We want a small smart switch button pusher for renters and small offices: people with a lamp, heater or power strip on an ordinary rocker switch that they aren't allowed to rewire. It sits next to the switch and works it when they tap their phone. It has to push the rocker over and also bring it back from the same side, with 8 N either way over a 12 mm stroke. Switch faces vary, so it should meet one standing 5 mm proud of the mounting surface and follow it to 5 mm below. One stroke shouldn't take more than 2 seconds. Guests without the phone need a way to trigger it by hand.

There's often only 25 mm of flat surface free beside the rocker, and people won't drill, so it has to go up without tools. Keep the box inside a 40 mm cube, not counting whatever touches the switch, and under 45 g ready to use. There's no power lead: it runs on a battery you can buy in a normal shop and change yourself, and it should last six months at ten on-and-off cycles a day. Dry indoor rooms only.

We're planning 200,000 a year. I'd like the complete unit made for under €9, because it sells next to smart plugs and nobody pays much more than that. How it's made and who makes it is up to you.

---

**What the switch asks for**

The hard case is 8 N in both directions, at full stroke, from a box held only by its own base. The reaction to a push tries to lift the box off the wall, and a pull needs a positive hold on the rocker. The rocker's face also tilts and drifts sideways as it moves, so the contact piece must follow it.

I use x across the box toward the switch, y from the front face to the wall, and z along the height.

**A box that overhangs the switch**

A plain box on a 25 mm footprint would need a finger cranked about 12 mm sideways to reach the rocker. That puts 8 × 12 = 96 N mm of extra twist on the guide. I step the back instead. The base is 24.0 mm wide, and the rest of the body overhangs the switch, 11.5 mm above the wall with the tape in place. The arm slides in the overhanging side, directly above the rocker.

**Slide, lever or screw**

A lever of 12 mm radius swinging through 60° gives the stroke, but needs 8 × 12 = 96 N mm at mid-stroke before friction. A slower gearbox could supply that, at the cost of loading its small last gear with it on every press. A screw in line with the arm needs 25 mm of motor, 12 mm of travel and about 4 mm of nut. That is 41 mm before any walls, in a 40 mm box.

A rack keeps the torque constant and lower. The arm is one acetal moulding with the rack on its edge, which also saves a part and an assembly step against the €9 aim.

**The battery sets the base**

Two AAA cells are 44.5 mm long and do not fit. A CR123A is 34.5 mm long; with two 1.3 mm walls and two 1.35 mm frame walls it takes 39.8 mm, leaving 0.2 mm for both contacts. A CR2, 15.6 × 27 mm and 11 g, stands upright in the base behind a snap-on cover. Sprung contacts press on both poles.

**Motor and gears**

The motor is a bought 3 V brushed N20 gear motor, 12 × 10 × 24 mm, lying across the body between front face and cell. Its shaft is 11 mm behind the face. At full stroke the arm's front edge has moved to 13.6 mm, so a pinion on the shaft would have lost the rack. A second gear, 18.2 mm behind the face, keeps the mesh.

The pinion has 14 teeth and the output gear 10, at module 0.6. At the motor, 8 N asks for 8 × 3.0 × 14/10 = 34 N mm. With an estimated 68 % efficiency that becomes 49 N mm, against 60 N mm steady. Run dry, I estimate 61 N mm, so the grease matters. The controller limits the current at about 80 N mm, or 80 × 0.68 / 4.2 = 13 N at the arm.

At 30 rpm the arm moves at 13 mm/s unloaded. A 15 rpm version would need 1.8 s with no load at all, which leaves too little for slowing under load.

The pinion is metal injection moulded 420 stainless, which forms teeth and D bore together. The output gear is turned and hobbed brass, in one piece with its axle. A magnet in the axle's end faces an angle sensor on the board. The stroke turns this gear 12/3.0 = 4 rad, or 229°, so position is absolute within one turn.

**Keeping the arm straight**

The arm runs in a separate PA6 slideway with 0.1 mm of play on each guiding face. The rack lies 7.8 mm to one side of the push, so at full stroke, with 10.4 mm still engaged between the lead-ins, the guide takes a pair of forces of 8 × 7.8 / 10.4 = 6.0 N. A narrow stepped runner beside the rack carries them; a tongue on the other edge stops roll. Play lets the arm tilt by 0.2/10.4, which moves the tool's pin by up to 0.39 mm. The pad floats 0.35 mm each way, which takes up nearly all of that.

Rack and runners get a dry PTFE film, since four teeth leave the body at full stroke. Pinion and journals stay inside and are greased.

**Holding a rocker that tilts**

A PA6 finger plugs into the arm's foot and carries a 1.2 mm steel pin. The pin runs in two loops on a PA6 pad taped to the rocker. The pad slides 4.8 mm along its loops. With the arm out and the pin at the loops' inner end it swings through 85°; with the pin halfway along, the pad meets the arm's foot after about 35° either way. A knuckle 1 mm shorter would allow only about 10° there. In a pull each loop takes 4 N on a strap 6.2 mm long, 1.8 wide and 0.75 thick: 4 × 6.2/8 over 0.169 mm³ is 18 MPa, or 22 MPa with the pin a third of the way along the slot, against about 45 MPa for moist PA6.

**Frame, shell and processes**

One ABS chassis forms the stepped back and the bulkhead that carries motor, gears and slideway. Two side walls take the arm's force from bulkhead to base, so the shell need not carry the switching load. A 1 mm sole on the base runs out 2.6 mm past the cell cover, away from the switch, to give the tape more width. It also gives back the reach that the longer knuckle takes from a proud face.

The eight plastic pieces are injection moulded. At 200,000 a year even a €20,000 mould adds only €0.10 to a piece in its first year, which machining cannot approach. The draw directions matter: chassis, slideway and arm are all drawn along x, so the guiding faces have no draft along the stroke. The contacts are stamped from 301 spring strip.

**Board, wires and the hand button**

One 0.8 mm FR4 board stands between cell and gears, with the radio, motor bridge and sensor, which aren't drawn in the model yet. Two leads run to the motor through a plug, and nothing crosses the moving joint. A 12.8 mm button in the face presses a side-push switch. It lands on the board's edge after 0.5 mm, before the switch bottoms.

**Assembly and service**

Switches, socket and contacts are soldered to the board first, because the contacts' joints cannot be reached later. Board, motor, pinion, output gear and the slideway with its arm then go onto the chassis. The button drops into the shell, and the whole drive follows until its hooks snap. Cell, cover, tool and tape come last. The user changes the cell with a fingernail, and can pull the finger out of the arm.

**Check against the brief**

- **8 N both ways:** met by calculation when greased, with 9.7 N steady in a push and about 9.2 N in a pull. To be tested dry, where the sum misses: 8 × 60/61 = 7.9 N in a push and 7.5 N in a pull. The grease must be shown to last, or the pinion needs fewer teeth.
- **12 mm stroke:** met in nominal sizes, 12.0 mm between hard stops; the arm's tongue must be shortened by the moulding tolerances.
- **5 mm proud to 5 mm below:** missed on short rockers. The reach is 6.1 mm and 5.8 mm at the pin with the pad parallel to the wall, but with 30° of tilt it misses the lower end if the rocker's axis is under 5/sin 30° = 10 mm from the pin. An axis 5 mm behind the face, and so 7.8 mm behind the pin, uses up the loops sooner: 2 × 7.8 × tan 17° = 4.8 mm. It must then be 5/sin 17° = 17 mm away, more than many lamps and power strips offer. The pad needs longer loops and the finger a longer knuckle, for which the proud side has 1.1 mm to spare. Following a steep rocker over that whole range is to be tested.
- **2 s a stroke:** 12/13.2 = 0.9 s unloaded; loaded, to be tested.
- **Hand operation:** the switch makes at 0.35 mm of the button's 0.5 mm travel; whether the tolerances leave that is to be worked out.
- **25 mm of surface:** met, 24.0 mm.
- **40 mm cube:** met, 37.5 × 34.8 × 36.0 mm with tape and without the pad.
- **45 g:** not shown yet; 39 g with the cell is an estimate, to be worked out from the pieces' volumes.
- **Tool-free mounting:** tape does it, but its strength is to be tested. With the base taken as rigid, its tape's edge sees 8/750 + 8 × 23.65/2974 = 0.074 MPa at 8 N, below the usual design value of about 0.085 MPa for short loads; a tape 19.5 mm wide would see 0.10 MPa. The pad tape reaches 8/208 + 8 × 2.4/451 = 0.081 MPa in a pull with the pin at the end of its loops, where a pad of 10.8 × 14.5 mm would reach 0.12 MPa. The price is that the pad needs 13 × 16 mm of flat face on one side of the rocker's axis, which shuts out small rockers; the buyer has yet to be asked which ones must fit. At the current limit the base tape still sees 0.12 MPa and the pad tape 0.13 MPa, both too much. That limit must come down to 8 × 0.085/0.081 = 8.4 N. Whether friction allows it is to be tested, and if not, the pad needs a stronger tape, and above about 9 N the base does too; until then the model keeps the 13 N peak.
- **Six months:** to be tested. At 2 s a stroke, ten cycles use 10 × 4 s × 0.25 A / 3.6 = 2.8 mAh a day. Of 850 mAh over 180 days, that leaves about 80 µA on average for the radio.
- **Shop battery, changed by the user:** met; the CR2 is a common photo cell, and its cover comes off by hand.
- **Dry rooms:** met; there are no seals, so damp rooms are excluded.
- **€9:** not costed; a parts list with quotes has to show it before release. The standard motor, the moulded-in rack and the moulded and stamped parts serve it.

One more limit: when pressing, the pad tilts about 30° past parallel before it meets the foot. In the other direction it tilts about 55° with the pin at the loops' inner end, 35° halfway and only 17° at the outer end. A steeper rocker would load the pad tape in peel, so the pad has to be placed with care, and the longer knuckle is needed here too.

design.py (build123d, millimetres) builds the pieces and their assembly, and ends with product, the parts list, where each made piece names the folder of its shop programs. Its other words: bodies: what moves as one, the first standing still; joins: how the copies of a body hold; joints: a tree, each at 0 in the pose drawn; after: joints that move first; holds_by: the pair that keeps a setting, or hand, or load; flexible: thin and springy; stops: copies that meet at the end of a range; couples: gears, screws, belts and cables; followers: pushed along until they touch; cables: drawn only; order: each copy with the way it comes from, and how far; show: about six seconds of the product at work; stands: false if it is held, hung or bolted down; mounted: what a wall, door or bench holds; yearly: how many are made in a year; spec: the ratings, loads, sizes and flows of such a product; turn: leaves its place by turning; drives: what moves each axis; tools: tool points with their payload. Part 1 of 2:

FILE: design.py
"""Smart switch button pusher: a gear motor slides an arm out of a small cube, to press or pull a switch."""
import math

from build123d import *

# The body's origin is the middle of its face; y runs from the face to the base, and the arm lies at +x.
SIZE = 34.5  # width and height at half depth, and the depth
CORNER = 5.5
FACE_EDGE = 0.6
STEP_EDGE = 0.3
WALL = 1.3
ROOM_CORNER = 4.0
ROOM_EDGE = 0.5
DRAFT = 0.5  # degrees, on the deep walls of the mouldings
LEAN = math.tan(math.radians(DRAFT))
SEAM = 0.1  # between pieces that stand still
PLAY = 0.2  # between mouldings that slide
LEAD_IN = 0.3
RIB_LEAD_IN = 0.6  # on the ribs that the drive meets unseen, deep in the shell
STEP_X = 4.0  # the base ends here
STEP_Y = 24.5  # depth of the arm's side
CENTRE_HEIGHT = SIZE / 2 * (1 + LEAN)

# Button
BUTTON_HOLE = 13.2
BUTTON_D = 12.8
BUTTON_DISH = 0.45
BUTTON_FLANGE_D = 14.4
BUTTON_FLANGE = 1.1
BUTTON_PIP = (3.2, 0.45)  # diameter and height; it presses the switch, and then lands on the board's edge beside it
BUTTON_KEY = (1.2, 2.0)  # length and width; it keeps the button from spinning
BUTTON_PLAY = 0.1  # before the pip meets the switch
COLLAR_HEIGHT = 1.9  # guides the flange
RIB = 0.9
SWITCH_CLICK = 0.25  # the switch makes here
SWITCH_TRAVEL = 0.5  # and its rubber stem gives on to here
BUTTON_TRAVEL = BUTTON_PLAY + SWITCH_CLICK + 0.15  # the stop lies between the two
PLUNGER_Y = WALL + BUTTON_FLANGE + BUTTON_PIP[1] + BUTTON_PLAY

# Cell cover
COVER_X = -11.6
COVER_Y = 17.3
COVER_CORNER = 1.5
CATCH_Y = 25.8  # middle of the catch and the nail slot
NAIL_SLOT = (0.5, 7.5)
WINDOW_X = (-10.6, -9.6)
WINDOW_WIDTH = 2.4
TAB_WIDTH = (7.0, 3.0)  # at its root, and where it lies in the cheek's slot
TAB_X = (-15.5, -9.3)
BARB = 0.35
LATCH_PLAY = 0.15  # behind every barb, so that it drops in
TAB = 1.2

# Chassis
PLATE = 1.2
BULKHEAD_X = (9.4, 10.6)  # carries the motor and the gears
POCKET_Y = 17.3  # floor of the pocket for the arm's foot
PARTITION_Z = (-1.8, 4.2)  # between cell and motor
PARTITION_END = -15.0
GUIDE_RIB_END = 14.0  # ribs in the shell on both sides of the bulkhead
CRADLE_X = -11.0  # a rib in the shell backs the motor's free end
CRADLE = (1.1, 5.0)
HOOK_X = (-6.0, 2.8)  # hooks that hold the chassis in the shell
HOOK_Y = (32.4, 33.5)
CHEEK = 1.35  # two cheeks carry the arm's push from the bulkhead to the base
CHEEK_FROM = (-11.5, 16.3)  # their free end and their front edge
CHEEK_RAMP = ((CHEEK_FROM[0], 15.4), (-9.6, 13.6))  # x and z; their ends are a funnel for the cell
CHEEK_SLOT = (-6.5, (23.2, 27.5))  # its end and its sides; it takes the contact's tip and the cover's tab
CELL_GUIDE_Y = (21.4, 22.6)  # a rib on each cheek keeps the cell's can below that tip
SADDLE = (3.6, 1.1)  # two saddles reach through the board and stop the cell 0.25 short of it
SADDLE_Z = 6.5
WEB = 1.1  # ties the posts and the bearing to floor and cheeks
STOP_RIB = 4.0  # its depth; it ties the step's floor to the bulkhead where the arm's tongue stops on it
GATE_RECESS = (0.6, 5.0)  # depth and width; it keeps the gate's stub off the shell, on which the bulkhead's edge stands
GATE_Z = 11.0
BEARING_BORE = 3.0
BEARING_BOSS = (5.0, 1.8)  # diameter and height
POST_D = 3.4
POST_PILOT = 1.35
POST_PILOT_DEPTH = 5.0
POSTS = [(18.2, -4.9), (18.2, 11.6)]  # y and z
RESET_AT = (29.8, 13.1)  # y and z
RESET_HOLE = 3.8
TAPE = 0.5
SOLE = 1.0  # outer layer of the base, which runs out past the cell cover
BASE_TAPE = (23.8, 31.5)  # the whole base
BASE_TAPE_CORNERS = (3.7, 0.8)  # at the cell cover and at the step
BASE_TAPE_X = STEP_X - SEAM - BASE_TAPE[0] / 2

# Arm; its origin is the middle of its front edge, on the outer face
ARM_X = 17.5
ARM_WIDTH = 10.4
ARM_PLATE = 2.3
ARM_LENGTH = 22.6
ARM_EDGE = 0.3
SLOT_Y = 1.6
STROKE = 12.0
ARM_OUT = 4.6
ARM_Y = SLOT_Y + ARM_OUT
ARM_LIP = (3.0, -3.4)  # depth under the outer face and top of the lip at the plate's lower edge
BEHIND_WALL = 1.9  # the lower runner begins this far under the outer face
RUNNER = (2.7, 4.2)  # depth of the faces that slide on the slideway's lips and on its floor
RUNNER_Z = -6.3  # a step on each side of the lower runner: this narrow guide beside the rack takes all the cocking
RUNNER_EDGE = 0.2
TONGUE_Z = (4.0, 8.0)  # the upper runner only keeps the arm from rolling
TONGUE_LENGTH = STEP_Y - PLATE - SLOT_Y - STROKE  # it meets the chassis at full stroke
RACK_WIDTH = 2.3
RACK_TEETH = 9
RACK_FIRST = 2.9  # middle of the first tooth
FOOT_Y = 15.9
FOOT_CENTRE = 4.85  # under the outer face
FOOT_R = 6.65
FOOT_LEAD_IN = (0.8, 0.6)  # on the foot and on its pocket's mouth
POCKET_R = FOOT_R + 0.3
POCKET_FLAT = ARM_WIDTH / 2 + PLAY  # the foot is flat underneath, where it passes the slideway's rail

# Slideway: one moulding guides the arm, covers the pinion and bears the output gear's outer end
GUIDE_PLAY = 0.1
GUIDE_WALL = 0.8
GUIDE_FLOOR = ARM_X - RUNNER[1] - GUIDE_PLAY
GUIDE_LIP = ARM_X - RUNNER[0] + GUIDE_PLAY
GUIDE_STRIP = (ARM_X - ARM_LIP[0] - PLAY, (-5.0, -3.5))  # top and sides of the rib that stiffens the floor over the pinion
UPPER_LIP = (8.2, 6.6)  # its front end and its lower edge
UPPER_WALL = TONGUE_Z[1] + 0.3
BRIDGE_Y = (5.7, 22.25)  # the lower lip spans both gears, between two legs
BRIDGE_Z = -13.0
TUNNEL_Z = -8.7  # floor of the rack's way through the legs
JOURNAL_BORE = 2.0
EAR = (4.2, 1.2)  # width and thickness
EARS = [(3.1, -11.2), (13.5, 11.3)]  # y and z of its two screws
EAR_BOSS = 3.4  # behind the bulkhead
DOWEL = (1.5, 1.1)  # diameter and length
DOWEL_AT = (3.4, -7.6)
TENON = (1.0, 3.0)  # under the rear leg: it takes the loads of the rail and of the gear into the bulkhead
TENON_AT = (BRIDGE_Y[1] + TENON[0] / 2, -10.0)

# Tool socket in the foot, and the finger that fits it
ROOT_Y = 16.9
ROOT_BAR = 1.9
ROOT_WIDTH = 8.8
ROOT_NECK = 4.0
ROOT_DEPTH = 8.2
ROOT_PLAY = 0.1
PRONG = (1.0, 0.8)  # thickness, and root under the outer face: the rear bar's ends are slit free as springs
PRONG_BARB = (-6.35, -6.58, -7.0, -7.9)  # its heel, crest and toe along x: a 65 degree heel holds 13 N, and lets go for a change of tool
PRONG_REACH = 0.3  # past the socket's side
DIMPLE = (2.2, 0.2)  # diameter and depth
ROOT_CORE = (2.0, 6.0)  # diameter and depth
KNUCKLE_R = 1.45
KNUCKLE_WIDTH = 5.7
KNUCKLE_DIMPLE = (1.2, 0.15)  # diameter and depth
KNUCKLE_DIMPLE_AT = (23.5, -1.0)
PIN_AT = (-1.85, 25.45)
PIN_D = 1.2
PIN_LENGTH = 10.0
PIN_KNURL = (1.29, 4.0)  # diameter and length; it bites into the knuckle

# Pad; its origin is the middle of its slots
PAD_SIZE = (13.0, 16.0)
PAD_CORNER = 1.0
PAD_FACE = 1.1
PAD_PLATE = 1.2
TROUGH = 0.5
TROUGH_R = 2.2
LOOP_Z = (3.2, 5.0)
LOOP_SLOT = 1.4
PAD_FLOAT = 4.8
PAD_TILT = 20
PAD_SWING = (-50, 35)  # from there, until it meets the foot

# Gears, 20 degree involute
MODULE = 0.6
PRESSURE_ANGLE = 20
BACKLASH = 0.1
PITCH = math.pi * MODULE
RACK_LINE = -7.8  # z of the rack's pitch line
PINION_TEETH = 14
PINION_SHIFT = 0.4
PINION_WIDTH = 1.5
GEAR_TEETH = 10
GEAR_SHIFT = 0.3
GEAR_WIDTH = 4.1
GEAR_EDGE = 0.4  # leads the rack in
GEAR_R = GEAR_TEETH * MODULE / 2
JOURNAL_PLAY = 0.15  # greased, as is the pinion; the rack and the runners, which leave the body, take a dry PTFE film
JOURNAL = (JOURNAL_BORE - JOURNAL_PLAY, 1.0)  # diameter and length of the axle's outer end
AXLE_D = BEARING_BORE - JOURNAL_PLAY
AXLE_LENGTH = 7.2
AXLE_EDGE = 0.15
GEARS_X = BULKHEAD_X[1] + 0.1
CENTRES = 7.6
MESH_ANGLE = 18
MOTOR_Y = 11.0
GEAR_AT = (MOTOR_Y + CENTRES * math.cos(math.radians(MESH_ANGLE)), RACK_LINE - GEAR_R - GEAR_SHIFT * MODULE)
MOTOR_AT = (MOTOR_Y, GEAR_AT[1] + CENTRES * math.sin(math.radians(MESH_ANGLE)))
MAGNET = (2.0, 2.0)  # diameter and length
MAGNET_DRILL = 2.05
DRILL_POINT = MAGNET_DRILL / 2 / math.tan(math.radians(118 / 2))

# N20 gear motor, ordered with a short shaft and short terminals
MOTOR_SECTION = (12.0, 10.0)
MOTOR_GEARBOX = 9.0
MOTOR_CAN = 15.0
MOTOR_TAIL = 1.0
MOTOR_TERMINALS = 8.0
MOTOR_BOSS = (4.0, 0.8)
MOTOR_SCREWS = 9.0
SHAFT_D = 3.0
SHAFT_FLAT = 2.5
SHAFT_LENGTH = 2.8
GLUE_GAP = 0.025
SCREW_D = 1.6
SCREW_HOLE = 1.8
MOTOR_SCREW_HEAD = 2.8
MOTOR_SCREW_SUNK = 0.2  # the pinion passes over the heads
MOTOR_SCREW_LENGTH = 2.5
BOARD_SCREW_HEAD = (2.8, 0.6)  # diameter and height
BOARD_SCREW_LENGTH = 5.0

# CR2 cell (IEC CR15H270) and its contacts
CELL_AT = (-7.7, 25.3)
CELL_D = 15.6
CELL_LENGTH = 27.0
CELL_POLE = (5.6, 1.1)  # diameter and height
STRIP = 0.2
CONTACT_AT = (24.7, 13.75)  # y and z
CONTACT_WIDTH = (4.0, 2.4)  # at the root and at the crest
CONTACT_SEAT = 0.9  # from the board; the strip's back bears on a pad of the cheek that ends here
CONTACT_STOP = (0.2, 6.3)  # step and reach of that pad behind the spring: it stops the crest before a knock of the cell can crush it
CONTACT_TAIL = (1.2, 2.3)  # its kink and its end, behind the board's back; the end bears on a ledge, so the solder carries no load
CONTACT_KINK = 35  # degrees
CONTACT_ROOT = 2.5  # straight from the board
CONTACT_CREST = 6.8
CONTACT_TIP = 2.6
CONTACT_RAMP = 58  # degrees, leads the cell in; with the bay empty its tip still lies close to the cheek, above the cell's small pole
CONTACT_BEND_R = 0.8
CONTACT_PRELOAD = 0.9
LEG = (0.5, 1.3)  # width and length of the solder leg
LEG_OFFSET = 4.5  # beside the spring
LEDGE = (1.9, 1.0)  # x of its front, and its thickness

# Board; its x is the body's y, and its y the body's z
BOARD_X = 0.4
BOARD_T = 0.8
BOARD_FRONT = PLUNGER_Y - BUTTON_PLAY + BUTTON_TRAVEL  # this edge is the button's stop
BOARD_BACK = 33.1
BOARD_HALF = 14.5
BOARD_NOTCH = (16.3, -2.3)  # corner of the cut-out for the motor
CONTACT_NOTCH = ((21.2, 26.95), 12.6)  # sides and floor of the cut-outs for the contacts and their seats
BOARD_SLOT = (16.0, 17.6)  # for the partition
BOARD_CORNER = 0.5
BOARD_RIB = (1.1, 2.0)  # two of these in the shell hold its front edge
BOARD_RIB_Z = 10.0
BOARD_RIB_END = BOARD_FRONT + 1.6
SWITCH_AT = (PLUNGER_Y + 2.1, 0.6)  # on the board's back, behind the button's middle
SWITCH_BODY = (2.9, 3.5, 1.35)
SWITCH_PLUNGER = (1.7, 1.0)
RESET_BODY = (3.9, 2.9, 1.4)
RESET_PLUNGER = (1.8, 2.0)  # diameter, and height over the board
RESET_TRAVEL = 0.25
SOCKET_AT = (9.5, 0.8)
SOCKET_BODY = (4.3, 3.2, 4.2)  # 1.25 mm wire-to-board, two poles
SOCKET_PITCH = 1.25
SOCKET_HOLE = 0.5
LEG_SLOT = (0.9, 0.5)
LEGS = [(CONTACT_AT[0] - side * LEG_OFFSET, side * CONTACT_AT[1]) for side in (1, -1)]  # plus and minus
SADDLES = [(CELL_AT[1], side * SADDLE_Z) for side in (-1, 1)]
SADDLE_SLOT = (SADDLE[0] + 2 * PLAY, SADDLE[1] + 2 * PLAY)
PLUG_BODY = (3.1, 2.0, 4.7)
PLUG_GRIP = 0.04
WIRE_D = 0.7
WIRE_BEND = 3.0


def half(y):
    """Half the shell's width at depth y."""
    return SIZE / 2 + (y - SIZE / 2) * LEAN


def block(x, y, z, mode=Mode.ADD):
    """A box from one x, y and z to another."""
    with Locations((min(x), min(y), min(z))):
        Box(abs(x[1] - x[0]), abs(y[1] - y[0]), abs(z[1] - z[0]), align=Align.MIN, mode=mode)


def about(middle, width):
    return middle - width / 2, middle + width / 2


def outline(plane, points):
    """A sketch through the points."""
    with BuildSketch(plane) as sketch:
        with BuildLine():
            Polyline(*points, close=True)
        make_face()
    return sketch.sketch


def patch(x, y, z):
    """A rectangle across x, from one y and z to another."""
    return outline(Plane.YZ.offset(x), [(y[0], z[0]), (y[1], z[0]), (y[1], z[1]), (y[0], z[1])])


def drafted_square(inset, corner, front, back, edge=0.0):
    """The shell's outside, or a surface that far inside it, from one depth to another; edge rounds it at the front."""
    with BuildPart(mode=Mode.PRIVATE) as solid:
        for y in (front, back):
            with BuildSketch(Plane.XZ.offset(-y)):
                width = 2 * (half(y) - inset)
                RectangleRounded(width, width, corner + half(y) - SIZE / 2)
        loft(ruled=True)
        if edge:
            fillet(solid.faces().sort_by(Axis.Y)[0].edges(), edge)
    return solid.part


def cover_opening(inset):
    """The cell cover's place, seen along z."""
    front, edge, far = COVER_Y + inset, COVER_X - inset, SIZE
    with BuildSketch(Plane.XY) as sketch:
        with BuildLine():
            Polyline((edge - (SIZE - front) * LEAN, front), (edge, SIZE), (-far, SIZE), (-far, front), close=True)
        make_face()
        fillet(sketch.vertices().group_by(Axis.Y)[0].sort_by(Axis.X)[-1], COVER_CORNER - inset)
    return sketch.sketch


def gear_outline(teeth, shift):
    """An involute gear with a tooth on +x."""
    r = teeth * MODULE / 2
    angle = math.radians(PRESSURE_ANGLE)
    base, tip, root = r * math.cos(angle), r + (1 + shift) * MODULE, r - (1.25 - shift) * MODULE
    thick = PITCH / 2 + 2 * shift * MODULE * math.tan(angle) - BACKLASH / 2

    def flank(radius, middle, side):
        roll = math.acos(min(base / radius, 1))
        turn = middle + side * (thick / 2 / r + math.tan(angle) - angle - math.tan(roll) + roll)
        return radius * math.cos(turn), radius * math.sin(turn)

    radii = [base + (tip - base) * (k / 4) ** 1.5 for k in range(5)]
    with BuildSketch() as sketch:
        with BuildLine():
            for k in range(teeth):
                here, following = 2 * math.pi * k / teeth, 2 * math.pi * (k + 1) / teeth
                for side in (-1, 1):
                    Line(flank(root, here, side), flank(base, here, side))
                    Spline(*[flank(radius, here, side) for radius in radii])
                RadiusArc(flank(tip, here, -1), flank(tip, here, 1), -tip)
                RadiusArc(flank(root, here, 1), flank(root, following, -1), -root)
        make_face()
    return sketch.sketch


def root_section(end, play):
    """The H that joins a tool to the arm, on the arm's outer face."""
    wide, neck = ROOT_WIDTH / 2 - play, ROOT_NECK / 2 - play
    lip = (ROOT_Y + ROOT_BAR - play, ROOT_Y + 2 * ROOT_BAR + play)
    side = [(ROOT_Y + play, wide), (lip[0], wide), (lip[0], neck), (lip[1], neck), (lip[1], wide), (end, wide)]
    return outline(Plane.YZ, side + [(y, -z) for y, z in reversed(side)])


def hook_section(side):
    """A hook on the edge of the base plate, with its lead-in toward the face."""
    wall = half(HOOK_Y[1]) - WALL
    points = [(HOOK_Y[0], wall - SEAM - RIB), (HOOK_Y[1], wall - SEAM - RIB), (HOOK_Y[1], wall + BARB), (HOOK_Y[1] - LEAD_IN, wall + BARB), (HOOK_Y[0], wall - SEAM)]
    return outline(Plane.YZ.offset(HOOK_X[1]), [(y, side * z) for y, z in points])


def hook_groove(side):
    """The groove for a hook, which runs out at the cell cover."""
    end, wall = HOOK_X[1] + PLAY, half(HOOK_Y[1]) - WALL
    front, back, lean = HOOK_Y[0], HOOK_Y[1] + LATCH_PLAY, (end + SIZE) * LEAN
    with BuildPart(mode=Mode.PRIVATE) as groove:
        plan = outline(Plane.XY.offset(side * (wall + BARB)), [(end, front), (end, back), (-SIZE, back), (-SIZE, front - 2 * lean)])
        extrude(plan, WALL + BARB, dir=(0, 0, -side))
    return groove.part


def cheek(side):
    """A wall from the bulkhead round the step to the base, with the cell's guide, and the seat and the stop of a contact."""
    near, end, seat = BULKHEAD_X[0], CHEEK_FROM[0], BOARD_X - CONTACT_SEAT
    edge = [(y, half(y) - WALL - SEAM) for y in (CHEEK_FROM[1], SIZE - PLATE / 2)]
    section = [(y, side * z) for y, z in edge] + [(y, side * (z - CHEEK)) for y, z in reversed(edge)]
    rib_z = side * (CONTACT_AT[1] + STRIP / 2 - (near - seat) * LEAN), side * (edge[0][1] - CHEEK / 2)
    seat_y = CELL_GUIDE_Y[0], CONTACT_AT[0] + CONTACT_WIDTH[0] / 2 + SEAM
    with BuildPart(mode=Mode.PRIVATE) as wall:
        extrude(outline(Plane.YZ.offset(near), section), near - end, dir=(-1, 0, 0), taper=DRAFT)
        for y, reach in ((CELL_GUIDE_Y, end), (seat_y, seat)):
            extrude(patch(near, y, rib_z), near - reach, dir=(-1, 0, 0), taper=DRAFT)
        stop_z = rib_z[0] + side * CONTACT_STOP[0], rib_z[1]
        extrude(patch(near, seat_y, stop_z), near - BOARD_X + CONTACT_STOP[1], dir=(-1, 0, 0), taper=DRAFT)
        block((STEP_X - PLATE / 2, SIZE), (STEP_Y - PLATE / 2, SIZE), (-SIZE, SIZE), Mode.SUBTRACT)
        funnel = [*CHEEK_RAMP, (end, CHEEK_RAMP[1][1])]
        extrude(outline(Plane.XZ, [(x, side * z) for x, z in funnel]), SIZE, dir=(0, 1, 0), mode=Mode.SUBTRACT)
        extrude(patch(end, CHEEK_SLOT[1], (0, side * SIZE)), CHEEK_SLOT[0] - end, dir=(1, 0, 0), taper=DRAFT, mode=Mode.SUBTRACT)
    return wall.part


def ledge_section(side):
    """The ledge on the riser that a contact's tail bears on."""
    top = CONTACT_AT[1] + contact_line()[0][1] - STRIP / 2 * math.cos(math.radians(CONTACT_KINK))
    front, root, under = LEDGE[0], STEP_X - PLATE / 2, top - LEDGE[1]
    points = [(root, under), (front, under), (front, top - LEAD_IN), (front + LEAD_IN, top), (root, top)]
    return outline(Plane.XZ.offset(-CONTACT_AT[0] - CONTACT_WIDTH[0] / 2), [(x, side * z) for x, z in points])


def pocket_section(y, more=0.0):
    """The foot's pocket seen from the base, or an outline so much larger: round, flat below, and open toward the arm."""
    radius, flat, lean = POCKET_R + more, POCKET_FLAT + more, FOOT_CENTRE * LEAN
    heel = -math.sqrt(radius ** 2 - flat ** 2)
    with BuildSketch(Plane((ARM_X - FOOT_CENTRE, y, 0), x_dir=(1, -LEAN, 0), z_dir=(-LEAN, -1, 0))) as sketch:
        with BuildLine():
            ThreePointArc((0, radius), (-radius, 0), (heel, -flat))
            Polyline((heel, -flat), (FOOT_CENTRE, heel * LEAN - flat - lean), (FOOT_CENTRE, radius + lean), (0, radius))
        make_face()
    return sketch.sketch


def mouth(y, x):
    """The lead-in on the shell's inner edge, where its wall ends at depth y, from one x to another."""
    with BuildPart(mode=Mode.PRIVATE) as funnel:
        for flare in (-LEAD_IN, LEAD_IN):
            with BuildSketch(Plane.XZ.offset(-y - flare + LEAD_IN)):
                width = 2 * (half(y) - WALL + flare)
                RectangleRounded(width, width, ROOM_CORNER + half(y) - SIZE / 2 + flare)
        loft(ruled=True)
        block(x, (0, 2 * SIZE), (-SIZE, SIZE), Mode.INTERSECT)
    return funnel.part


def guide_rib(x, z, size, end, toward):
    """A rib on the inside of the face, whose end is bevelled toward the plate that it guides."""
    with BuildPart(mode=Mode.PRIVATE) as rib:
        with BuildSketch(Plane.XZ.offset(-WALL)):
            with Locations((x, z)):
                Rectangle(*size)
        extrude(amount=end - WALL, dir=(0, 1, 0), taper=DRAFT)
        chamfer(rib.faces().sort_by(Axis.Y)[-1].edges().sort_by(Axis.X, reverse=toward < 0)[-1], RIB_LEAD_IN)
    return rib.part


def make_shell():
    with BuildPart() as shell:
        add(drafted_square(0, CORNER, 0, SIZE, FACE_EDGE))
        step = [(STEP_X + (SIZE - STEP_Y) * LEAN, STEP_Y), (SIZE, STEP_Y), (SIZE, SIZE), (STEP_X, SIZE)]
        extrude(outline(Plane.XY, step), SIZE, both=True, mode=Mode.SUBTRACT)
        fillet(shell.faces().filter_by(Axis.Y).sort_by(Axis.Y)[1].edges().sort_by(Axis.X)[1:], STEP_EDGE)
        add(drafted_square(WALL, ROOM_CORNER, WALL, SIZE, ROOM_EDGE), mode=Mode.SUBTRACT)
        add([mouth(STEP_Y, (STEP_X + PLATE, SIZE)), mouth(SIZE, (-SIZE, SIZE))], mode=Mode.SUBTRACT)
        extrude(cover_opening(0), SIZE, both=True, mode=Mode.SUBTRACT)
        slot = [(y, ARM_WIDTH / 2 + PLAY + (y - SLOT_Y) * LEAN) for y in (SLOT_Y, SIZE)]  # the arm runs clear of its sides
        extrude(outline(Plane.YZ.offset(GUIDE_FLOOR), slot + [(y, -z) for y, z in reversed(slot)]), SIZE, dir=(1, 0, 0), mode=Mode.SUBTRACT)
        with BuildSketch(Plane.XZ.offset(-POCKET_Y)):  # room for the top of its foot
            with Locations((ARM_X - FOOT_CENTRE, 0)):
                Circle(POCKET_R)
            split(bisect_by=Plane.XZ, keep=Keep.BOTTOM)
        extrude(amount=SIZE - POCKET_Y, dir=(0, 1, 0), mode=Mode.SUBTRACT)
        with BuildSketch(Plane.XZ.offset(-WALL)):  # collar round the button's flange
            Circle(BUTTON_FLANGE_D / 2 + PLAY + RIB)
            Circle(BUTTON_FLANGE_D / 2 + PLAY, mode=Mode.SUBTRACT)
            Rectangle(SIZE, BUTTON_KEY[1] + 2 * PLAY, align=(Align.MAX, Align.CENTER), mode=Mode.SUBTRACT)
        extrude(amount=-COLLAR_HEIGHT)
        with BuildSketch(Plane.XZ):
            Circle(BUTTON_HOLE / 2)
        extrude(amount=-WALL, mode=Mode.SUBTRACT)
        with BuildSketch(Plane.XZ.offset(-WALL)):
            with Locations((CRADLE_X, MOTOR_AT[1])):
                Rectangle(*CRADLE)
        extrude(amount=MOTOR_Y - MOTOR_SECTION[1] / 2 - PLAY - WALL, dir=(0, 1, 0), taper=DRAFT)
        for side in (-1, 1):
            add(guide_rib(BOARD_X + BOARD_T / 2 + side * (BOARD_T / 2 + SEAM + BOARD_RIB[0] / 2), BOARD_RIB_Z, BOARD_RIB, BOARD_RIB_END, -side))
            for z in about(0, 2 * (half(0) - WALL)):  # beside the bulkhead
                add(guide_rib(sum(BULKHEAD_X) / 2 + side * (PLATE + SEAM), z, (PLATE, 2 * RIB), GUIDE_RIB_END, -side))
            add(hook_groove(side), mode=Mode.SUBTRACT)
            block(WINDOW_X, about(CATCH_Y, WINDOW_WIDTH), (0, side * SIZE), Mode.SUBTRACT)  # window for the cover's barb
    return shell.part


def screw_pilots(x, places, way):
    """Pilots for the thread-forming screws, with their lead-in, from x along the way."""
    with BuildPart(mode=Mode.PRIVATE) as pilots:
        with Locations(*[Plane((x, y, z), z_dir=(way, 0, 0)) for y, z in places]):
            Cone(POST_PILOT / 2, POST_PILOT / 2 - POST_PILOT_DEPTH * LEAN, POST_PILOT_DEPTH, align=(Align.CENTER, Align.CENTER, Align.MIN))
            Cone(SCREW_D / 2, POST_PILOT / 2 - SEAM, 2 * LEAD_IN, align=(Align.CENTER, Align.CENTER, Align.MIN))
    return pilots.part


def make_chassis():
    """The stepped back of the body and the frame of the drive in one; it is drawn along x."""
    near, far = BULKHEAD_X
    riser, floor, base, rim = STEP_X - PLATE, STEP_Y - PLATE, SIZE - PLATE, SIZE / 2
    board_top = BOARD_X + BOARD_T
    with BuildPart() as chassis:
        extrude(pocket_section(POCKET_Y - PLATE, PLATE), STEP_Y - PLAY - POCKET_Y + PLATE, dir=(0, 1, 0))  # wall of the foot's pocket
        split(bisect_by=Plane.YZ.offset(far), keep=Keep.BOTTOM)
        step = [(riser, SIZE), (riser, floor + (near - riser) * LEAN), (near, floor), (far, floor),
                (rim, floor + (rim - far) * LEAN), (rim, STEP_Y - (rim - STEP_X) * LEAN), (STEP_X, STEP_Y), (STEP_X, SIZE)]
        extrude(outline(Plane.XY, step), rim, both=True)  # floor and riser of the step
        extrude(patch(riser, (base, SIZE + PLATE), about(0, 2 * (half(base) - WALL - SEAM))), rim + riser, dir=(-1, 0, 0), taper=DRAFT)  # base, trimmed below
        block(BULKHEAD_X, (WALL, floor), (-rim, rim))
        block(BULKHEAD_X, (WALL, WALL + GATE_RECESS[0]), about(GATE_Z, GATE_RECESS[1]), Mode.SUBTRACT)
        over_guide = UPPER_WALL + GUIDE_WALL + PLAY
        extrude(patch(far, (floor - STOP_RIB, floor + PLAY), (over_guide, over_guide + RIB)), rim - far, dir=(1, 0, 0), taper=DRAFT)  # rib at the arm's stop
        root = ARM_X - FOOT_CENTRE - POCKET_R
        lean = (root - PARTITION_END) * LEAN
        extrude(patch(root, (POCKET_Y - RIB - lean, POCKET_Y + lean), PARTITION_Z), root - PARTITION_END, dir=(-1, 0, 0), taper=DRAFT)
        with BuildSketch(Plane.YZ.offset(near)):  # inner bearing of the output gear; its boss is open toward the motor
            with Locations(GEAR_AT):
                Circle(BEARING_BOSS[0] / 2)
            split(bisect_by=Plane.YZ.offset(GEAR_AT[0] - BEARING_BORE / 3))
        extrude(amount=BEARING_BOSS[1], dir=(-1, 0, 0), taper=DRAFT)
        for places, height in ((POSTS, near - board_top), (EARS, EAR_BOSS)):  # posts of the board, and bosses for the slideway's screws
            with BuildSketch(Plane.YZ.offset(near)):
                with Locations(*places):
                    Circle(POST_D / 2)
            extrude(amount=height, dir=(-1, 0, 0), taper=DRAFT)
        add([cheek(side) for side in (-1, 1)])
        cheek_z = half(CHEEK_FROM[1]) - WALL - CHEEK / 2
        webs = [((y, floor + PLAY), about(z, WEB), riser) for y, z in POSTS]
        webs += [(about(POSTS[1][0], WEB), (POSTS[1][1], cheek_z), riser), (about(GEAR_AT[0], WEB), (-cheek_z, GEAR_AT[1]), near - BEARING_BOSS[1])]
        for y, z, end in webs:
            extrude(patch(near, y, z), near - end, dir=(-1, 0, 0), taper=DRAFT)
        with BuildSketch(Plane.YZ.offset(riser)):  # saddles of the cell
            with Locations(*SADDLES):
                SlotOverall(*SADDLE)
        extrude(amount=riser - BOARD_X + 2 * LEAD_IN, dir=(-1, 0, 0), taper=DRAFT)
        with Locations((*CELL_AT, 0)):
            Cylinder(CELL_D / 2 + SEAM / 2, 2 * SADDLE_Z + 2 * SADDLE[1], mode=Mode.SUBTRACT)
        for side in (-1, 1):
            block((board_top, riser), (CELL_AT[1], base + PLAY), about(side * SADDLE_Z, SADDLE[1] - SEAM))  # the board's rear lies on this rib
            extrude(ledge_section(side), CONTACT_AT[0] + CONTACT_WIDTH[0] / 2 - floor - PLAY, dir=(0, -1, 0))
        extrude(pocket_section(POCKET_Y), SIZE - POCKET_Y, dir=(0, 1, 0), mode=Mode.SUBTRACT)
        flare = FOOT_LEAD_IN[1]
        loft([pocket_section(STEP_Y - flare - 2 * SEAM, -SEAM), pocket_section(STEP_Y, flare + SEAM)], ruled=True, mode=Mode.SUBTRACT)
        extrude(patch(rim, (floor - PLAY, STEP_Y + PLAY), (BRIDGE_Z - 2 * SEAM, 0)), rim - far, dir=(-1, 0, 0), taper=DRAFT, mode=Mode.SUBTRACT)  # for the slideway's rear leg
        add(drafted_square(WALL + SEAM, ROOM_CORNER - SEAM, WALL, SIZE, ROOM_EDGE), mode=Mode.INTERSECT)
        with BuildPart():  # sole
            block((STEP_X - BASE_TAPE[0] - 2 * SEAM, STEP_X), (SIZE, SIZE + SOLE), about(0, BASE_TAPE[1] + 2 * SEAM))
            fillet(faces().sort_by(Axis.X)[0].edges().filter_by(Axis.Y), BASE_TAPE_CORNERS[0] + SEAM)
        for side in (-1, 1):
            extrude(hook_section(side), HOOK_X[1] - HOOK_X[0], dir=(-1, 0, 0), taper=DRAFT)
        with Locations(Plane.YZ.offset(far)):
            with Locations(GEAR_AT):
                CounterSinkHole(BEARING_BORE / 2, BEARING_BORE / 2 + LEAD_IN, PLATE + BEARING_BOSS[1], 90)
            with Locations(MOTOR_AT):
                Hole((MOTOR_BOSS[0] + 0.2) / 2, PLATE)  # N20 face: boss, and two M1.6 at 9 mm
                with GridLocations(0, MOTOR_SCREWS, 1, 2):
                    CounterSinkHole(SCREW_HOLE / 2, MOTOR_SCREW_HEAD / 2 + MOTOR_SCREW_SUNK, PLATE, 90)
            with Locations(DOWEL_AT):
                Hole((DOWEL[0] + SEAM) / 2, PLATE)
        block(BULKHEAD_X, about(TENON_AT[0], TENON[0] + SEAM), about(TENON_AT[1], TENON[1] + SEAM), Mode.SUBTRACT)
        add([screw_pilots(board_top, POSTS, 1), screw_pilots(far, EARS, -1)], mode=Mode.SUBTRACT)
        with BuildSketch(Plane.YZ.offset(riser)):
            with Locations(RESET_AT):
                Circle(RESET_HOLE / 2)
        extrude(amount=PLATE, mode=Mode.SUBTRACT)
    return chassis.part


def tunnel():
    """The way of the lower runner and the rack through the slideway's rear leg, with a lead-in at its mouth."""
    inner, outer, under = ARM_X - RUNNER[0] - RACK_WIDTH - PLAY, ARM_X, RUNNER_Z - GUIDE_PLAY
    over = RUNNER_Z + GUIDE_PLAY
    corners = [(inner, TUNNEL_Z, -1, -1), (GUIDE_LIP, TUNNEL_Z, 1, -1), (GUIDE_LIP, under, 1, -1), (outer, under, 1, -1),
               (outer, 0, 1, 1), (GUIDE_FLOOR, 0, -1, 1), (GUIDE_FLOOR, over, -1, 1), (inner, over, -1, 1)]
    with BuildPart(mode=Mode.PRIVATE) as way:
        stations = ((BRIDGE_Y[1] - PLAY, 0), (STEP_Y - LEAD_IN, 0), (STEP_Y, LEAD_IN))
        loft([outline(Plane.XZ.offset(-y), [(x + out * flare, z + up * flare) for x, z, out, up in corners]) for y, flare in stations], ruled=True)
    return way.part


def make_slideway():
    """It is drawn along x: no lip lies over the floor, and a slide forms the tunnel."""
    seat, front, skin = BULKHEAD_X[1], WALL + SEAM, GUIDE_FLOOR - GUIDE_WALL
    rail, lip_top = RUNNER_Z + GUIDE_PLAY, RUNNER_Z - GUIDE_PLAY
    top, lean = UPPER_WALL + GUIDE_WALL, (ARM_X - seat) * LEAN
    with BuildPart() as slideway:
        block((skin, GUIDE_FLOOR), (front, POCKET_Y), (rail, UPPER_LIP[1] - PLAY))  # floor
        block((skin, GUIDE_FLOOR), (front, UPPER_LIP[0] - PLAY), (rail, top))
        block((skin, GUIDE_STRIP[0]), (front, POCKET_Y), GUIDE_STRIP[1])
        block((seat, GUIDE_FLOOR), (front, front + GUIDE_WALL), (rail, top))  # skirts under it
        block((seat, GUIDE_FLOOR), (POCKET_Y - GUIDE_WALL, POCKET_Y), (rail, UPPER_LIP[1] - PLAY))
        block((seat, GUIDE_FLOOR), (front, UPPER_LIP[0]), (UPPER_WALL, top))
        block((seat, GUIDE_FLOOR), (front, BRIDGE_Y[0]), (rail, rail + GUIDE_WALL))
        block((seat, GUIDE_FLOOR), (POCKET_Y, STEP_Y), (rail, rail + GUIDE_WALL))  # rail under the foot
        wall = [(seat, UPPER_WALL), (seat, top), (ARM_X, top - lean), (ARM_X, UPPER_LIP[1]), (GUIDE_LIP, UPPER_LIP[1]), (GUIDE_LIP, UPPER_WALL - (GUIDE_LIP - seat) * LEAN)]
        extrude(outline(Plane.XZ.offset(-UPPER_LIP[0]), wall), STEP_Y - PLATE - SEAM - UPPER_LIP[0], dir=(0, 1, 0))  # upper wall and lip
        block((seat, seat + EAR[1]), about(EARS[1][0], EAR[0]), (UPPER_WALL, EARS[1][1] + EAR[0] / 2))
        block((seat, seat + EAR[1]), (front, BRIDGE_Y[0]), (BRIDGE_Z, rail))
        leg = [(seat, BRIDGE_Y[0] - GUIDE_WALL), (ARM_X, BRIDGE_Y[0] - GUIDE_WALL + lean), (ARM_X, BRIDGE_Y[0] + lean), (seat, BRIDGE_Y[0])]
        extrude(outline(Plane.XY.offset(BRIDGE_Z), leg), TUNNEL_Z - BRIDGE_Z, dir=(0, 0, 1))  # front leg
        block((GUIDE_LIP, ARM_X), (BRIDGE_Y[0], STEP_Y), (BRIDGE_Z, lip_top))  # lower lip
        extrude(patch(GUIDE_LIP, (BRIDGE_Y[1] - SEAM / 2, STEP_Y), (BRIDGE_Z, rail + SEAM)), GUIDE_LIP - seat, dir=(-1, 0, 0), taper=DRAFT)  # rear leg
        add(tunnel(), mode=Mode.SUBTRACT)
        add(drafted_square(WALL + SEAM, ROOM_CORNER - SEAM, WALL, SIZE), mode=Mode.INTERSECT)
        with BuildSketch(Plane.YZ.offset(seat)):
            with Locations(DOWEL_AT):
                Circle(DOWEL[0] / 2)
            with Locations(TENON_AT):
                Rectangle(*TENON)
        extrude(amount=-DOWEL[1])
        chamfer(slideway.edges().group_by(Axis.X)[0], LEAD_IN)
        with Locations(Plane.YZ.offset(seat + EAR[1])):
            with Locations(*EARS):
                Hole(SCREW_HOLE / 2, EAR[1])
        with Locations(Plane((GUIDE_LIP, *GEAR_AT), z_dir=(-1, 0, 0))):  # outer bearing of the output gear
            CounterSinkHole(JOURNAL_BORE / 2, JOURNAL_BORE / 2 + AXLE_EDGE, 2 * GUIDE_WALL, 90)
    return slideway.part


def make_cell_cover():
    wall = half(CATCH_Y) - WALL
    top, slot, catch = wall - SEAM, COVER_X - SEAM - NAIL_SLOT[0], WINDOW_X[0] + LATCH_PLAY
    barb = [(catch, top - SEAM), (catch, wall + BARB), (catch + 0.25, wall + BARB), (TAB_X[1] - 0.1, top - SEAM)]
    with BuildPart() as cover:
        add(drafted_square(0, CORNER, 0, SIZE))
        add(drafted_square(WALL, ROOM_CORNER, 0, SIZE), mode=Mode.SUBTRACT)
        extrude(cover_opening(SEAM), SIZE, both=True, mode=Mode.INTERSECT)
        for side in (-1, 1):
            for width, end in zip(TAB_WIDTH, (COVER_X - SEAM, TAB_X[1])):
                tab = patch(TAB_X[0], about(CATCH_Y, width), (side * (top - TAB), side * (wall + LEAD_IN)))
                extrude(tab, end - TAB_X[0], dir=(1, 0, 0), taper=DRAFT)
            block((slot, 0), about(CATCH_Y, NAIL_SLOT[1]), (side * top, side * SIZE), Mode.SUBTRACT)  # a nail pulls here while the cover's ends are squeezed
            extrude(outline(Plane.XZ.offset(-CATCH_Y), [(x, side * z) for x, z in barb]), WINDOW_WIDTH / 2 - SEAM, both=True)
        add(drafted_square(0, CORNER, 0, SIZE), mode=Mode.INTERSECT)
        block((-SIZE, 0), (SIZE - PLAY, SIZE + PLAY), (-SIZE, SIZE), Mode.SUBTRACT)  # it slides clear of the chassis's sole
    return cover.part


def make_button():
    """Along z, with its face on z = 0."""
    rim = BUTTON_D / 2 - LEAD_IN
    with BuildPart() as button:
        with BuildSketch(Plane.XZ):
            with BuildLine():
                TangentArc((0, BUTTON_DISH), (rim, 0), tangent=(1, 0))
                Polyline((rim, 0), (BUTTON_D / 2, 0), (BUTTON_D / 2, WALL), (BUTTON_FLANGE_D / 2, WALL), (BUTTON_FLANGE_D / 2, WALL + BUTTON_FLANGE), (0, WALL + BUTTON_FLANGE), (0, BUTTON_DISH))
            make_face()
        revolve(axis=Axis.Z)
        fillet(button.edges().filter_by(GeomType.CIRCLE).group_by(Axis.Z)[0].sort_by(SortBy.RADIUS)[-1], 0.2)
        back = WALL + BUTTON_FLANGE
        block((-BUTTON_FLANGE_D / 2 - BUTTON_KEY[0], 0), about(0, BUTTON_KEY[1]), (WALL, back))
        with Locations((0, 0, back)):
            Cylinder(BUTTON_PIP[0] / 2, BUTTON_PIP[1], align=(Align.CENTER, Align.CENTER, Align.MIN))
    return button.part


def make_arm():
    slope = math.tan(math.radians(PRESSURE_ANGLE))
    root_z, tip_z = RACK_LINE + 1.25 * MODULE, RACK_LINE - MODULE
    at_line = PITCH / 4 - BACKLASH / 4
    at_root, at_tip = at_line + 1.25 * MODULE * slope, at_line - MODULE * slope
    edge, outer, inner, rack = ARM_WIDTH / 2, -RUNNER[0], -RUNNER[1], -RUNNER[0] - RACK_WIDTH
    lower = [(-BEHIND_WALL, ARM_LIP[1]), (-ARM_LIP[0], ARM_LIP[1]), (-ARM_LIP[0], -edge), (inner, -edge), (inner, RUNNER_Z), (rack, RUNNER_Z),
             (rack, root_z), (outer, root_z), (outer, RUNNER_Z), (-BEHIND_WALL, RUNNER_Z)]
    upper = [(-BEHIND_WALL, TONGUE_Z[0]), (inner, TONGUE_Z[0]), (inner, TONGUE_Z[1]), (outer, TONGUE_Z[1]), (outer, edge), (-BEHIND_WALL, edge)]
    with BuildPart() as arm:
        with BuildSketch(Plane.XZ.offset(-FOOT_Y)):  # foot
            with Locations((-FOOT_CENTRE, 0)):
                Circle(FOOT_R)
            with Locations((0, -edge)):
                Rectangle(SIZE, SIZE, align=(Align.CENTER, Align.MAX), mode=Mode.SUBTRACT)
        extrude(amount=FOOT_Y - ARM_LENGTH)
        chamfer(arm.faces().sort_by(Axis.Y)[0].edges(), FOOT_LEAD_IN[0])
        split(bisect_by=Plane.YZ.offset(-ARM_EDGE), keep=Keep.BOTTOM)
        block((-ARM_PLATE, 0), (ROOT_Y + 2 * ROOT_BAR, ARM_LENGTH), (edge, SIZE), Mode.SUBTRACT)  # step beside the tool's rear bar
        with BuildPart():  # plate
            block((-ARM_PLATE, 0), (0, ARM_LENGTH), about(0, ARM_WIDTH))
            fillet(faces().sort_by(Axis.X)[-1].edges().sort_by(Axis.Y)[:-1], ARM_EDGE)
        for section, length in ((lower, ARM_LENGTH), (upper, TONGUE_LENGTH)):
            with BuildPart():  # runner
                extrude(outline(Plane.XZ, section), length, dir=(0, 1, 0))
                chamfer(faces().sort_by(Axis.Y)[0].edges(), RUNNER_EDGE)
        with BuildSketch(Plane.YZ.offset(outer)):  # teeth of the rack
            with Locations(*[(RACK_FIRST + k * PITCH, 0) for k in range(RACK_TEETH)]):
                Polygon((-at_root, root_z), (-at_tip, tip_z), (at_tip, tip_z), (at_root, root_z), align=None)
        extrude(amount=-RACK_WIDTH)
        extrude(root_section(ARM_LENGTH + ROOT_BAR, 0), ROOT_DEPTH, dir=(-1, 0, 0), taper=DRAFT, mode=Mode.SUBTRACT)  # tool socket, open at the sole
        block((PRONG_BARB[0] + 0.05, PRONG_BARB[-1]), (ROOT_Y + 2 * ROOT_BAR, ARM_LENGTH), about(0, ROOT_WIDTH + 2 * (PRONG_REACH + ROOT_PLAY)), Mode.SUBTRACT)  # notches for the finger's barbs
    return arm.part


def make_finger():
    """The rocker tool: an H-shaped root with a knuckle for the pad's pin. It has the arm's origin."""
    with BuildPart() as finger:
        extrude(root_section(ARM_LENGTH, ROOT_PLAY), ROOT_DEPTH, dir=(-1, 0, 0), taper=DRAFT)
        chamfer(finger.faces().sort_by(Axis.X)[0].edges(), LEAD_IN)
        bar, wide, crest = ROOT_Y + 2 * ROOT_BAR + ROOT_PLAY, ROOT_WIDTH / 2 - 2 * ROOT_PLAY, ROOT_WIDTH / 2 + PRONG_REACH
        neck = ROOT_NECK / 2 - ROOT_PLAY
        slit = wide - PRONG[0] - neck
        for side in (-1, 1):
            with BuildSketch(Plane.XZ.offset(ROOT_PLAY - bar)):  # slit, round at the prong's root
                with Locations((-PRONG[1] - ROOT_DEPTH / 2, side * (neck + slit / 2))):
                    SlotOverall(ROOT_DEPTH, slit)
            extrude(amount=bar - ARM_LENGTH - PLAY - ROOT_PLAY, mode=Mode.SUBTRACT)
            barb = [(x, side * z) for x, z in zip(PRONG_BARB, (wide, crest, crest, wide))]
            extrude(outline(Plane.XZ.offset(-bar - ROOT_PLAY), barb), ARM_LENGTH - bar - 2 * ROOT_PLAY, dir=(0, 1, 0))
        with BuildSketch(Plane.XY):
            with Locations(PIN_AT):
                Circle(KNUCKLE_R)
                Rectangle(2 * KNUCKLE_R, PIN_AT[1] - ARM_LENGTH + PLAY, align=(Align.CENTER, Align.MAX))
                Circle(PIN_D / 2, mode=Mode.SUBTRACT)
        extrude(amount=KNUCKLE_WIDTH / 2, both=True)
        for x, (d, depth) in ((0, DIMPLE), (-ROOT_DEPTH, ROOT_CORE)):
            with Locations(Plane.YZ.offset(x)):
                with Locations(((ROOT_Y + ARM_LENGTH) / 2, 0)):
                    Cylinder(d / 2, 2 * depth, mode=Mode.SUBTRACT)
        with Locations(Plane((PIN_AT[0] + KNUCKLE_R, *KNUCKLE_DIMPLE_AT), z_dir=(1, 0, 0))):
            Cylinder(KNUCKLE_DIMPLE[0] / 2, 2 * KNUCKLE_DIMPLE[1], mode=Mode.SUBTRACT)
    return finger.part


def make_pad():
    with BuildPart() as pad:
        with BuildSketch(Plane.XZ.offset(-PAD_FACE)):
            RectangleRounded(*PAD_SIZE, PAD_CORNER)
        extrude(amount=-PAD_PLATE)
        with BuildSketch(Plane.XY):  # trough for the knuckle
            with Locations((0, PAD_FACE + TROUGH - TROUGH_R)):
                SlotCenterToCenter(PAD_FLOAT, 2 * TROUGH_R)
        extrude(amount=PAD_SIZE[1], both=True, mode=Mode.SUBTRACT)
        for side in (-1, 1):
            with BuildSketch(Plane.XY.offset(side * LOOP_Z[0])):
                SlotCenterToCenter(PAD_FLOAT, 2 * KNUCKLE_R)
                Rectangle(PAD_FLOAT + 2 * KNUCKLE_R, PAD_FACE + TROUGH, align=(Align.CENTER, Align.MIN))
                SlotCenterToCenter(PAD_FLOAT, LOOP_SLOT, mode=Mode.SUBTRACT)
            extrude(amount=side * (LOOP_Z[1] - LOOP_Z[0]))
    return pad.part


def make_pad_tape():
    with BuildPart() as tape:
        with BuildSketch():
            RectangleRounded(*PAD_SIZE, PAD_CORNER)
        extrude(amount=TAPE)
    return tape.part


def make_base_tape():
    with BuildPart() as tape:
        with BuildSketch() as blank:
            Rectangle(*BASE_TAPE)
            for end, radius in zip((0, -1), BASE_TAPE_CORNERS):
                fillet(blank.vertices().group_by(Axis.X)[end], radius)
        extrude(amount=TAPE)
    return tape.part


def make_pinion():
    with BuildPart() as pinion:
        extrude(gear_outline(PINION_TEETH, PINION_SHIFT), PINION_WIDTH)
        with BuildSketch():  # D bore for the N20 shaft: the flat carries the torque, a drop of epoxy keeps it on
            Circle(SHAFT_D / 2 + GLUE_GAP)
            with Locations((0, SHAFT_FLAT - SHAFT_D / 2 + GLUE_GAP)):
                Rectangle(SHAFT_D, SHAFT_D, align=(Align.CENTER, Align.MIN), mode=Mode.SUBTRACT)
        extrude(amount=PINION_WIDTH, mode=Mode.SUBTRACT)
    return pinion.part


def make_output_gear():
    """Along z, with its shoulder on z = 0 and its axle below."""
    tip = GEAR_R + (1 + GEAR_SHIFT) * MODULE
    with BuildPart() as gear:
        extrude(gear_outline(GEAR_TEETH, GEAR_SHIFT), GEAR_WIDTH)
        with BuildSketch(Plane.XZ):  # lead-in for the rack
            Polygon((tip + GEAR_EDGE, GEAR_WIDTH - 2 * GEAR_EDGE), (tip + GEAR_EDGE, GEAR_WIDTH), (tip - GEAR_EDGE, GEAR_WIDTH), align=None)
        revolve(axis=Axis.Z, mode=Mode.SUBTRACT)
        with Locations((0, 0, GEAR_WIDTH)):
            Cylinder(JOURNAL[0] / 2, JOURNAL[1], align=(Align.CENTER, Align.CENTER, Align.MIN))
        Cylinder(AXLE_D / 2, AXLE_LENGTH, align=(Align.CENTER, Align.CENTER, Align.MAX))
        ends = gear.faces().sort_by(Axis.Z)
        chamfer(ends[0].edges() + ends[-1].edges(), AXLE_EDGE)
        with BuildSketch(Plane.XZ):  # drilled seat of the magnet
            seat = MAGNET[1] - AXLE_LENGTH
            Polygon((0, -AXLE_LENGTH), (MAGNET_DRILL / 2, -AXLE_LENGTH), (MAGNET_DRILL / 2, seat), (0, seat + DRILL_POINT), align=None)
        revolve(axis=Axis.Z, mode=Mode.SUBTRACT)
    return gear.part


def contact_line():
    """Corners of the contact's middle line: the tail's end, three bends and the tip. The board's back is x = 0."""
    kink, end = CONTACT_TAIL
    drop = CONTACT_AT[1] - CELL_LENGTH / 2 - STRIP / 2
    ramp = math.radians(CONTACT_RAMP)
    fall = math.atan2(drop, CONTACT_CREST - CONTACT_ROOT)
    drop += (CONTACT_BEND_R + STRIP / 2) * (math.cos((ramp - fall) / 2) / math.cos((ramp + fall) / 2) - 1)  # what the bend rounds off
    return [(-end, (kink - end) * math.tan(math.radians(CONTACT_KINK))), (-kink, 0), (CONTACT_ROOT, 0), (CONTACT_CREST, -drop),
            (CONTACT_CREST + CONTACT_TIP * math.cos(ramp), CONTACT_TIP * math.sin(ramp) - drop)]


def contact_plan(tail, crest, tip):
    """The contact's outline between these ends: the spring, and on one side of it an arm with the solder leg."""
    wide, narrow = CONTACT_WIDTH[0] / 2, CONTACT_WIDTH[1] / 2
    leg_in, leg_out = about(LEG_OFFSET, LEG[0])
    side = [(CONTACT_ROOT, wide), (crest, narrow), (tip, narrow)]
    arm = [(tail, wide), (0, wide), (0, leg_in), (-LEG[1], leg_in), (-LEG[1], leg_out), (CONTACT_SEAT, leg_out), (CONTACT_SEAT, wide)]
    return [(tail, -wide), *[(x, -y) for x, y in side], *reversed(side), *reversed(arm)]


def make_contact():
    with BuildPart() as contact:
        with BuildSketch(Plane.XZ):
            with BuildLine():
                FilletPolyline(*contact_line(), radius=CONTACT_BEND_R + STRIP / 2)
            trace(line_width=STRIP)
        extrude(amount=CONTACT_WIDTH[0] / 2, both=True)
        block((-LEG[1], CONTACT_SEAT), (CONTACT_WIDTH[0] / 2, 2 * LEG_OFFSET), about(0, STRIP))
        extrude(outline(Plane.XY, contact_plan(-SIZE, CONTACT_CREST, SIZE)), CONTACT_TIP, both=True, mode=Mode.INTERSECT)
    return contact.part


def board_outline():
    front, back, edge, (notch_x, notch_y), (slot_0, slot_1) = BOARD_FRONT, BOARD_BACK, BOARD_HALF, BOARD_NOTCH, BOARD_SLOT
    low, high = PARTITION_Z[0] - 1.1, PARTITION_Z[1] + 0.4
    (cut_0, cut_1), cut = CONTACT_NOTCH
    upper = [(back, edge), (cut_1, edge), (cut_1, cut), (cut_0, cut), (cut_0, edge)]
    with BuildSketch() as sketch:
        Polygon((front, notch_y), (slot_0, notch_y), (slot_0, high), (slot_1, high), (slot_1, low), (notch_x, low), (notch_x, -edge),
                *[(x, -y) for x, y in reversed(upper)], *upper, (front, edge), align=None)
        fillet(sketch.vertices(), BOARD_CORNER)
    return sketch.sketch


def make_board():
    pins = [(y, SOCKET_AT[1]) for y in about(SOCKET_AT[0], SOCKET_PITCH)]
    with BuildPart() as board:
        with BuildSketch():
            add(board_outline())
            for places, size in ((LEGS, LEG_SLOT), (SADDLES, SADDLE_SLOT)):
                with Locations(*places):
                    SlotOverall(*size, mode=Mode.SUBTRACT)
        extrude(amount=BOARD_T, dir=(0, 0, 1))
        for places, d in ((POSTS, SCREW_HOLE), (pins, SOCKET_HOLE)):
            with Locations(*places):
                Hole(d / 2)
    return board.part

# Bought parts
def make_motor():
    """Along z, with its face on z = 0."""
    wide, thick = MOTOR_SECTION
    end = -MOTOR_GEARBOX - MOTOR_CAN
    top = Align.CENTER, Align.CENTER, Align.MAX
    with BuildPart() as motor:
        Box(wide, thick, 1.5, align=top)  # front plate
        with Locations((0, 0, 1 - MOTOR_GEARBOX)):
            Box(wide, thick, 1, align=top)
        with Locations((wide / 2 - 1.1, 1.1 - thick / 2, -0.5), (1.1 - wide / 2, thick / 2 - 1.1, -0.5)):
            Cylinder(1, MOTOR_GEARBOX - 1, align=top)  # posts between the plates
        with Locations((-1.8, -1.8, -5)):
            Cylinder(2.9, 3.2, align=top)  # the middle gears
        Cylinder(MOTOR_BOSS[0] / 2, MOTOR_BOSS[1], align=(Align.CENTER, Align.CENTER, Align.MIN))
        Cylinder(SHAFT_D / 2 + 0.03, 4, mode=Mode.SUBTRACT)
        with GridLocations(MOTOR_SCREWS, 0, 2, 1):
            Cylinder(SCREW_D / 2, 4, mode=Mode.SUBTRACT)
        with BuildSketch(Plane.XY.offset(-MOTOR_GEARBOX)):
            Circle(wide / 2)
            Rectangle(wide + 1, thick, mode=Mode.INTERSECT)
        extrude(amount=-MOTOR_CAN)
        with Locations((0, 0, end)):
            Cylinder(2.5, MOTOR_TAIL, align=top)  # rear bearing
            with GridLocations(MOTOR_TERMINALS, 0, 2, 1):
                Box(0.4, 1.8, MOTOR_TAIL, align=top)
    return motor.part


def make_motor_shaft():
    with BuildPart() as shaft:
        with Locations((0, 0, -4.5)):
            Cylinder(SHAFT_D / 2, SHAFT_LENGTH + 4.5, align=(Align.CENTER, Align.CENTER, Align.MIN))
        chamfer(shaft.faces().sort_by(Axis.Z)[-1].edges(), LEAD_IN)
        block(about(0, SHAFT_D), (SHAFT_FLAT - SHAFT_D / 2, SHAFT_D), (GEARS_X - BULKHEAD_X[0], SHAFT_LENGTH), Mode.SUBTRACT)  # the pinion stops where the flat ends
        with BuildSketch(Plane.XY.offset(-4.5)):  # last gear of the gearbox
            Circle(3.3)
            with PolarLocations(3.5, 22):
                Rectangle(0.9, 0.5)
        extrude(amount=2.8)
    return shaft.part


def cross_recess(top, width, depth):
    for size in ((width, 0.4), (0.4, width)):
        block(about(0, size[0]), about(0, size[1]), (top - depth, top), Mode.SUBTRACT)


def make_motor_screw():
    with BuildPart() as screw:
        Cylinder(SCREW_D / 2, MOTOR_SCREW_LENGTH, align=(Align.CENTER, Align.CENTER, Align.MAX))
        Cone(SCREW_D / 2, MOTOR_SCREW_HEAD / 2, (MOTOR_SCREW_HEAD - SCREW_D) / 2, align=(Align.CENTER, Align.CENTER, Align.MAX))
        cross_recess(0, 1.5, 0.5)
    return screw.part


def make_board_screw():
    """Thread-forming; the slideway takes the same."""
    with BuildPart() as screw:
        Cylinder(SCREW_D / 2, BOARD_SCREW_LENGTH, align=(Align.CENTER, Align.CENTER, Align.MAX))
        Cylinder(BOARD_SCREW_HEAD[0] / 2, BOARD_SCREW_HEAD[1], align=(Align.CENTER, Align.CENTER, Align.MIN))
        ends = screw.faces().sort_by(Axis.Z)
        chamfer(ends[0].edges() + ends[-1].edges(), 0.2)
        cross_recess(BOARD_SCREW_HEAD[1], 1.5, 0.5)
    return screw.part


def make_pin():
    knurl_d, knurl_length = PIN_KNURL
    with BuildPart() as pin:
        Cylinder(PIN_D / 2, PIN_LENGTH, align=(Align.CENTER, Align.CENTER, Align.MIN))
        chamfer(pin.edges().filter_by(GeomType.CIRCLE), 0.12)
        with BuildSketch(Plane.XY.offset(PIN_LENGTH / 2)):
            with PolarLocations(knurl_d / 2 - 0.15, 12):
                RegularPolygon(0.15, 4)
        extrude(amount=knurl_length / 2, both=True)
    return pin.part


def make_magnet():
    with BuildPart() as magnet:
        Cylinder(MAGNET[0] / 2, MAGNET[1], align=(Align.CENTER, Align.CENTER, Align.MIN))
        chamfer(magnet.edges().filter_by(GeomType.CIRCLE), 0.15)
    return magnet.part


def make_cell():
    with BuildPart() as cell:
        Cylinder(CELL_D / 2, CELL_LENGTH - CELL_POLE[1], align=(Align.CENTER, Align.CENTER, Align.MIN))
        fillet(cell.edges().filter_by(GeomType.CIRCLE), 0.8)
        Cylinder(CELL_POLE[0] / 2, CELL_LENGTH, align=(Align.CENTER, Align.CENTER, Align.MIN))
        fillet(cell.faces().sort_by(Axis.Z)[-1].edges(), 0.3)
    return cell.part


def make_switch():
    """Side-push switch on the board, z = 0; it is pressed toward +x."""
    long, wide, high = SWITCH_BODY
    with BuildPart() as switch:
        block(about(0, long), about(0, wide), (0, high))
        for x in about(0, long / 2):
            block(about(x, 0.6), about(0, wide + 1.2), (0, 0.15))  # terminals
        block((-long / 2, SWITCH_TRAVEL), about(0, SWITCH_PLUNGER[0] + 0.1), about(high / 2, SWITCH_PLUNGER[1] + 0.1), Mode.SUBTRACT)
    return switch.part


def make_switch_plunger():
    with BuildPart() as plunger:
        block((PLUNGER_Y - SWITCH_AT[0], 0), about(0, SWITCH_PLUNGER[0]), about(SWITCH_BODY[2] / 2, SWITCH_PLUNGER[1]))
    return plunger.part


def make_reset_switch():
    long, wide, high = RESET_BODY
    with BuildPart() as switch:
        block(about(0, long), about(0, wide), (0, high))
        block(about(0, long + 0.9), about(0, wide / 2), (0, 0.15))  # terminals
        with Locations((0, 0, LEAD_IN)):
            Cylinder(RESET_PLUNGER[0] / 2 + 0.05, high, align=(Align.CENTER, Align.CENTER, Align.MIN), mode=Mode.SUBTRACT)
    return switch.part


def make_reset_plunger():
    with BuildPart() as plunger:
        with Locations((0, 0, RESET_PLUNGER[1])):
            Cylinder(RESET_PLUNGER[0] / 2, RESET_PLUNGER[1] - LEAD_IN - RESET_TRAVEL, align=(Align.CENTER, Align.CENTER, Align.MAX))
        fillet(plunger.faces().sort_by(Axis.Z)[-1].edges(), 0.2)
    return plunger.part


def make_socket():
    """It stands on z = 0, with its pins below."""
    long, wide, high = SOCKET_BODY
    with BuildPart() as socket:
        block(about(0, long), about(0, wide), (0, high))
        block(about(0, PLUG_BODY[0] - PLUG_GRIP), about(0, PLUG_BODY[1] - PLUG_GRIP), (1, high), Mode.SUBTRACT)
        block(about(0, 1), (0, wide), (1, high), Mode.SUBTRACT)  # keyway
        with GridLocations(SOCKET_PITCH, 0, 2, 1):
            Box(0.32, 0.32, BOARD_T + 1, align=(Align.CENTER, Align.CENTER, Align.MAX))
    return socket.part


def make_plug():
    long, wide, high = PLUG_BODY
    with BuildPart() as plug:
        block(about(0, long), about(0, wide), (1, 1 + high))
        block(about(0, 0.9), (0, SOCKET_BODY[1] / 2), (1, 1 + high))  # key
        block(about(0, SOCKET_BODY[0]), about(0, wide), (high + 0.2, 1 + high))  # grip
    return plug.part


def at(x, y, z):
    """A point of the body in the product's frame."""
    return [x, y, z + CENTRE_HEIGHT]


def along_x(x, place, turn=0):
    """Lays a piece's z along the body's x, at x and (y, z), turned from +y toward +z."""
    return Location(at(x, *place)) * Plane.YZ.location * Rot(0, 0, turn)


BODY = Location(at(0, 0, 0))
ARM = Location(at(ARM_X, ARM_Y, 0))
PAD_PIN = at(ARM_X + PIN_AT[0], ARM_Y + PIN_AT[1], 0)
PAD = Location(PAD_PIN, (0, 0, PAD_TILT)) * Pos(PAD_FLOAT / 2, 0, KNUCKLE_WIDTH / 2 - LOOP_Z[0])  # it hangs on the knuckle
BOARD_TOP = BOARD_X + BOARD_T
GEAR_TURN = 90 - math.degrees((ARM_Y + RACK_FIRST + PITCH / 2 - GEAR_AT[0]) / GEAR_R)  # a tooth stands in a gap of the rack
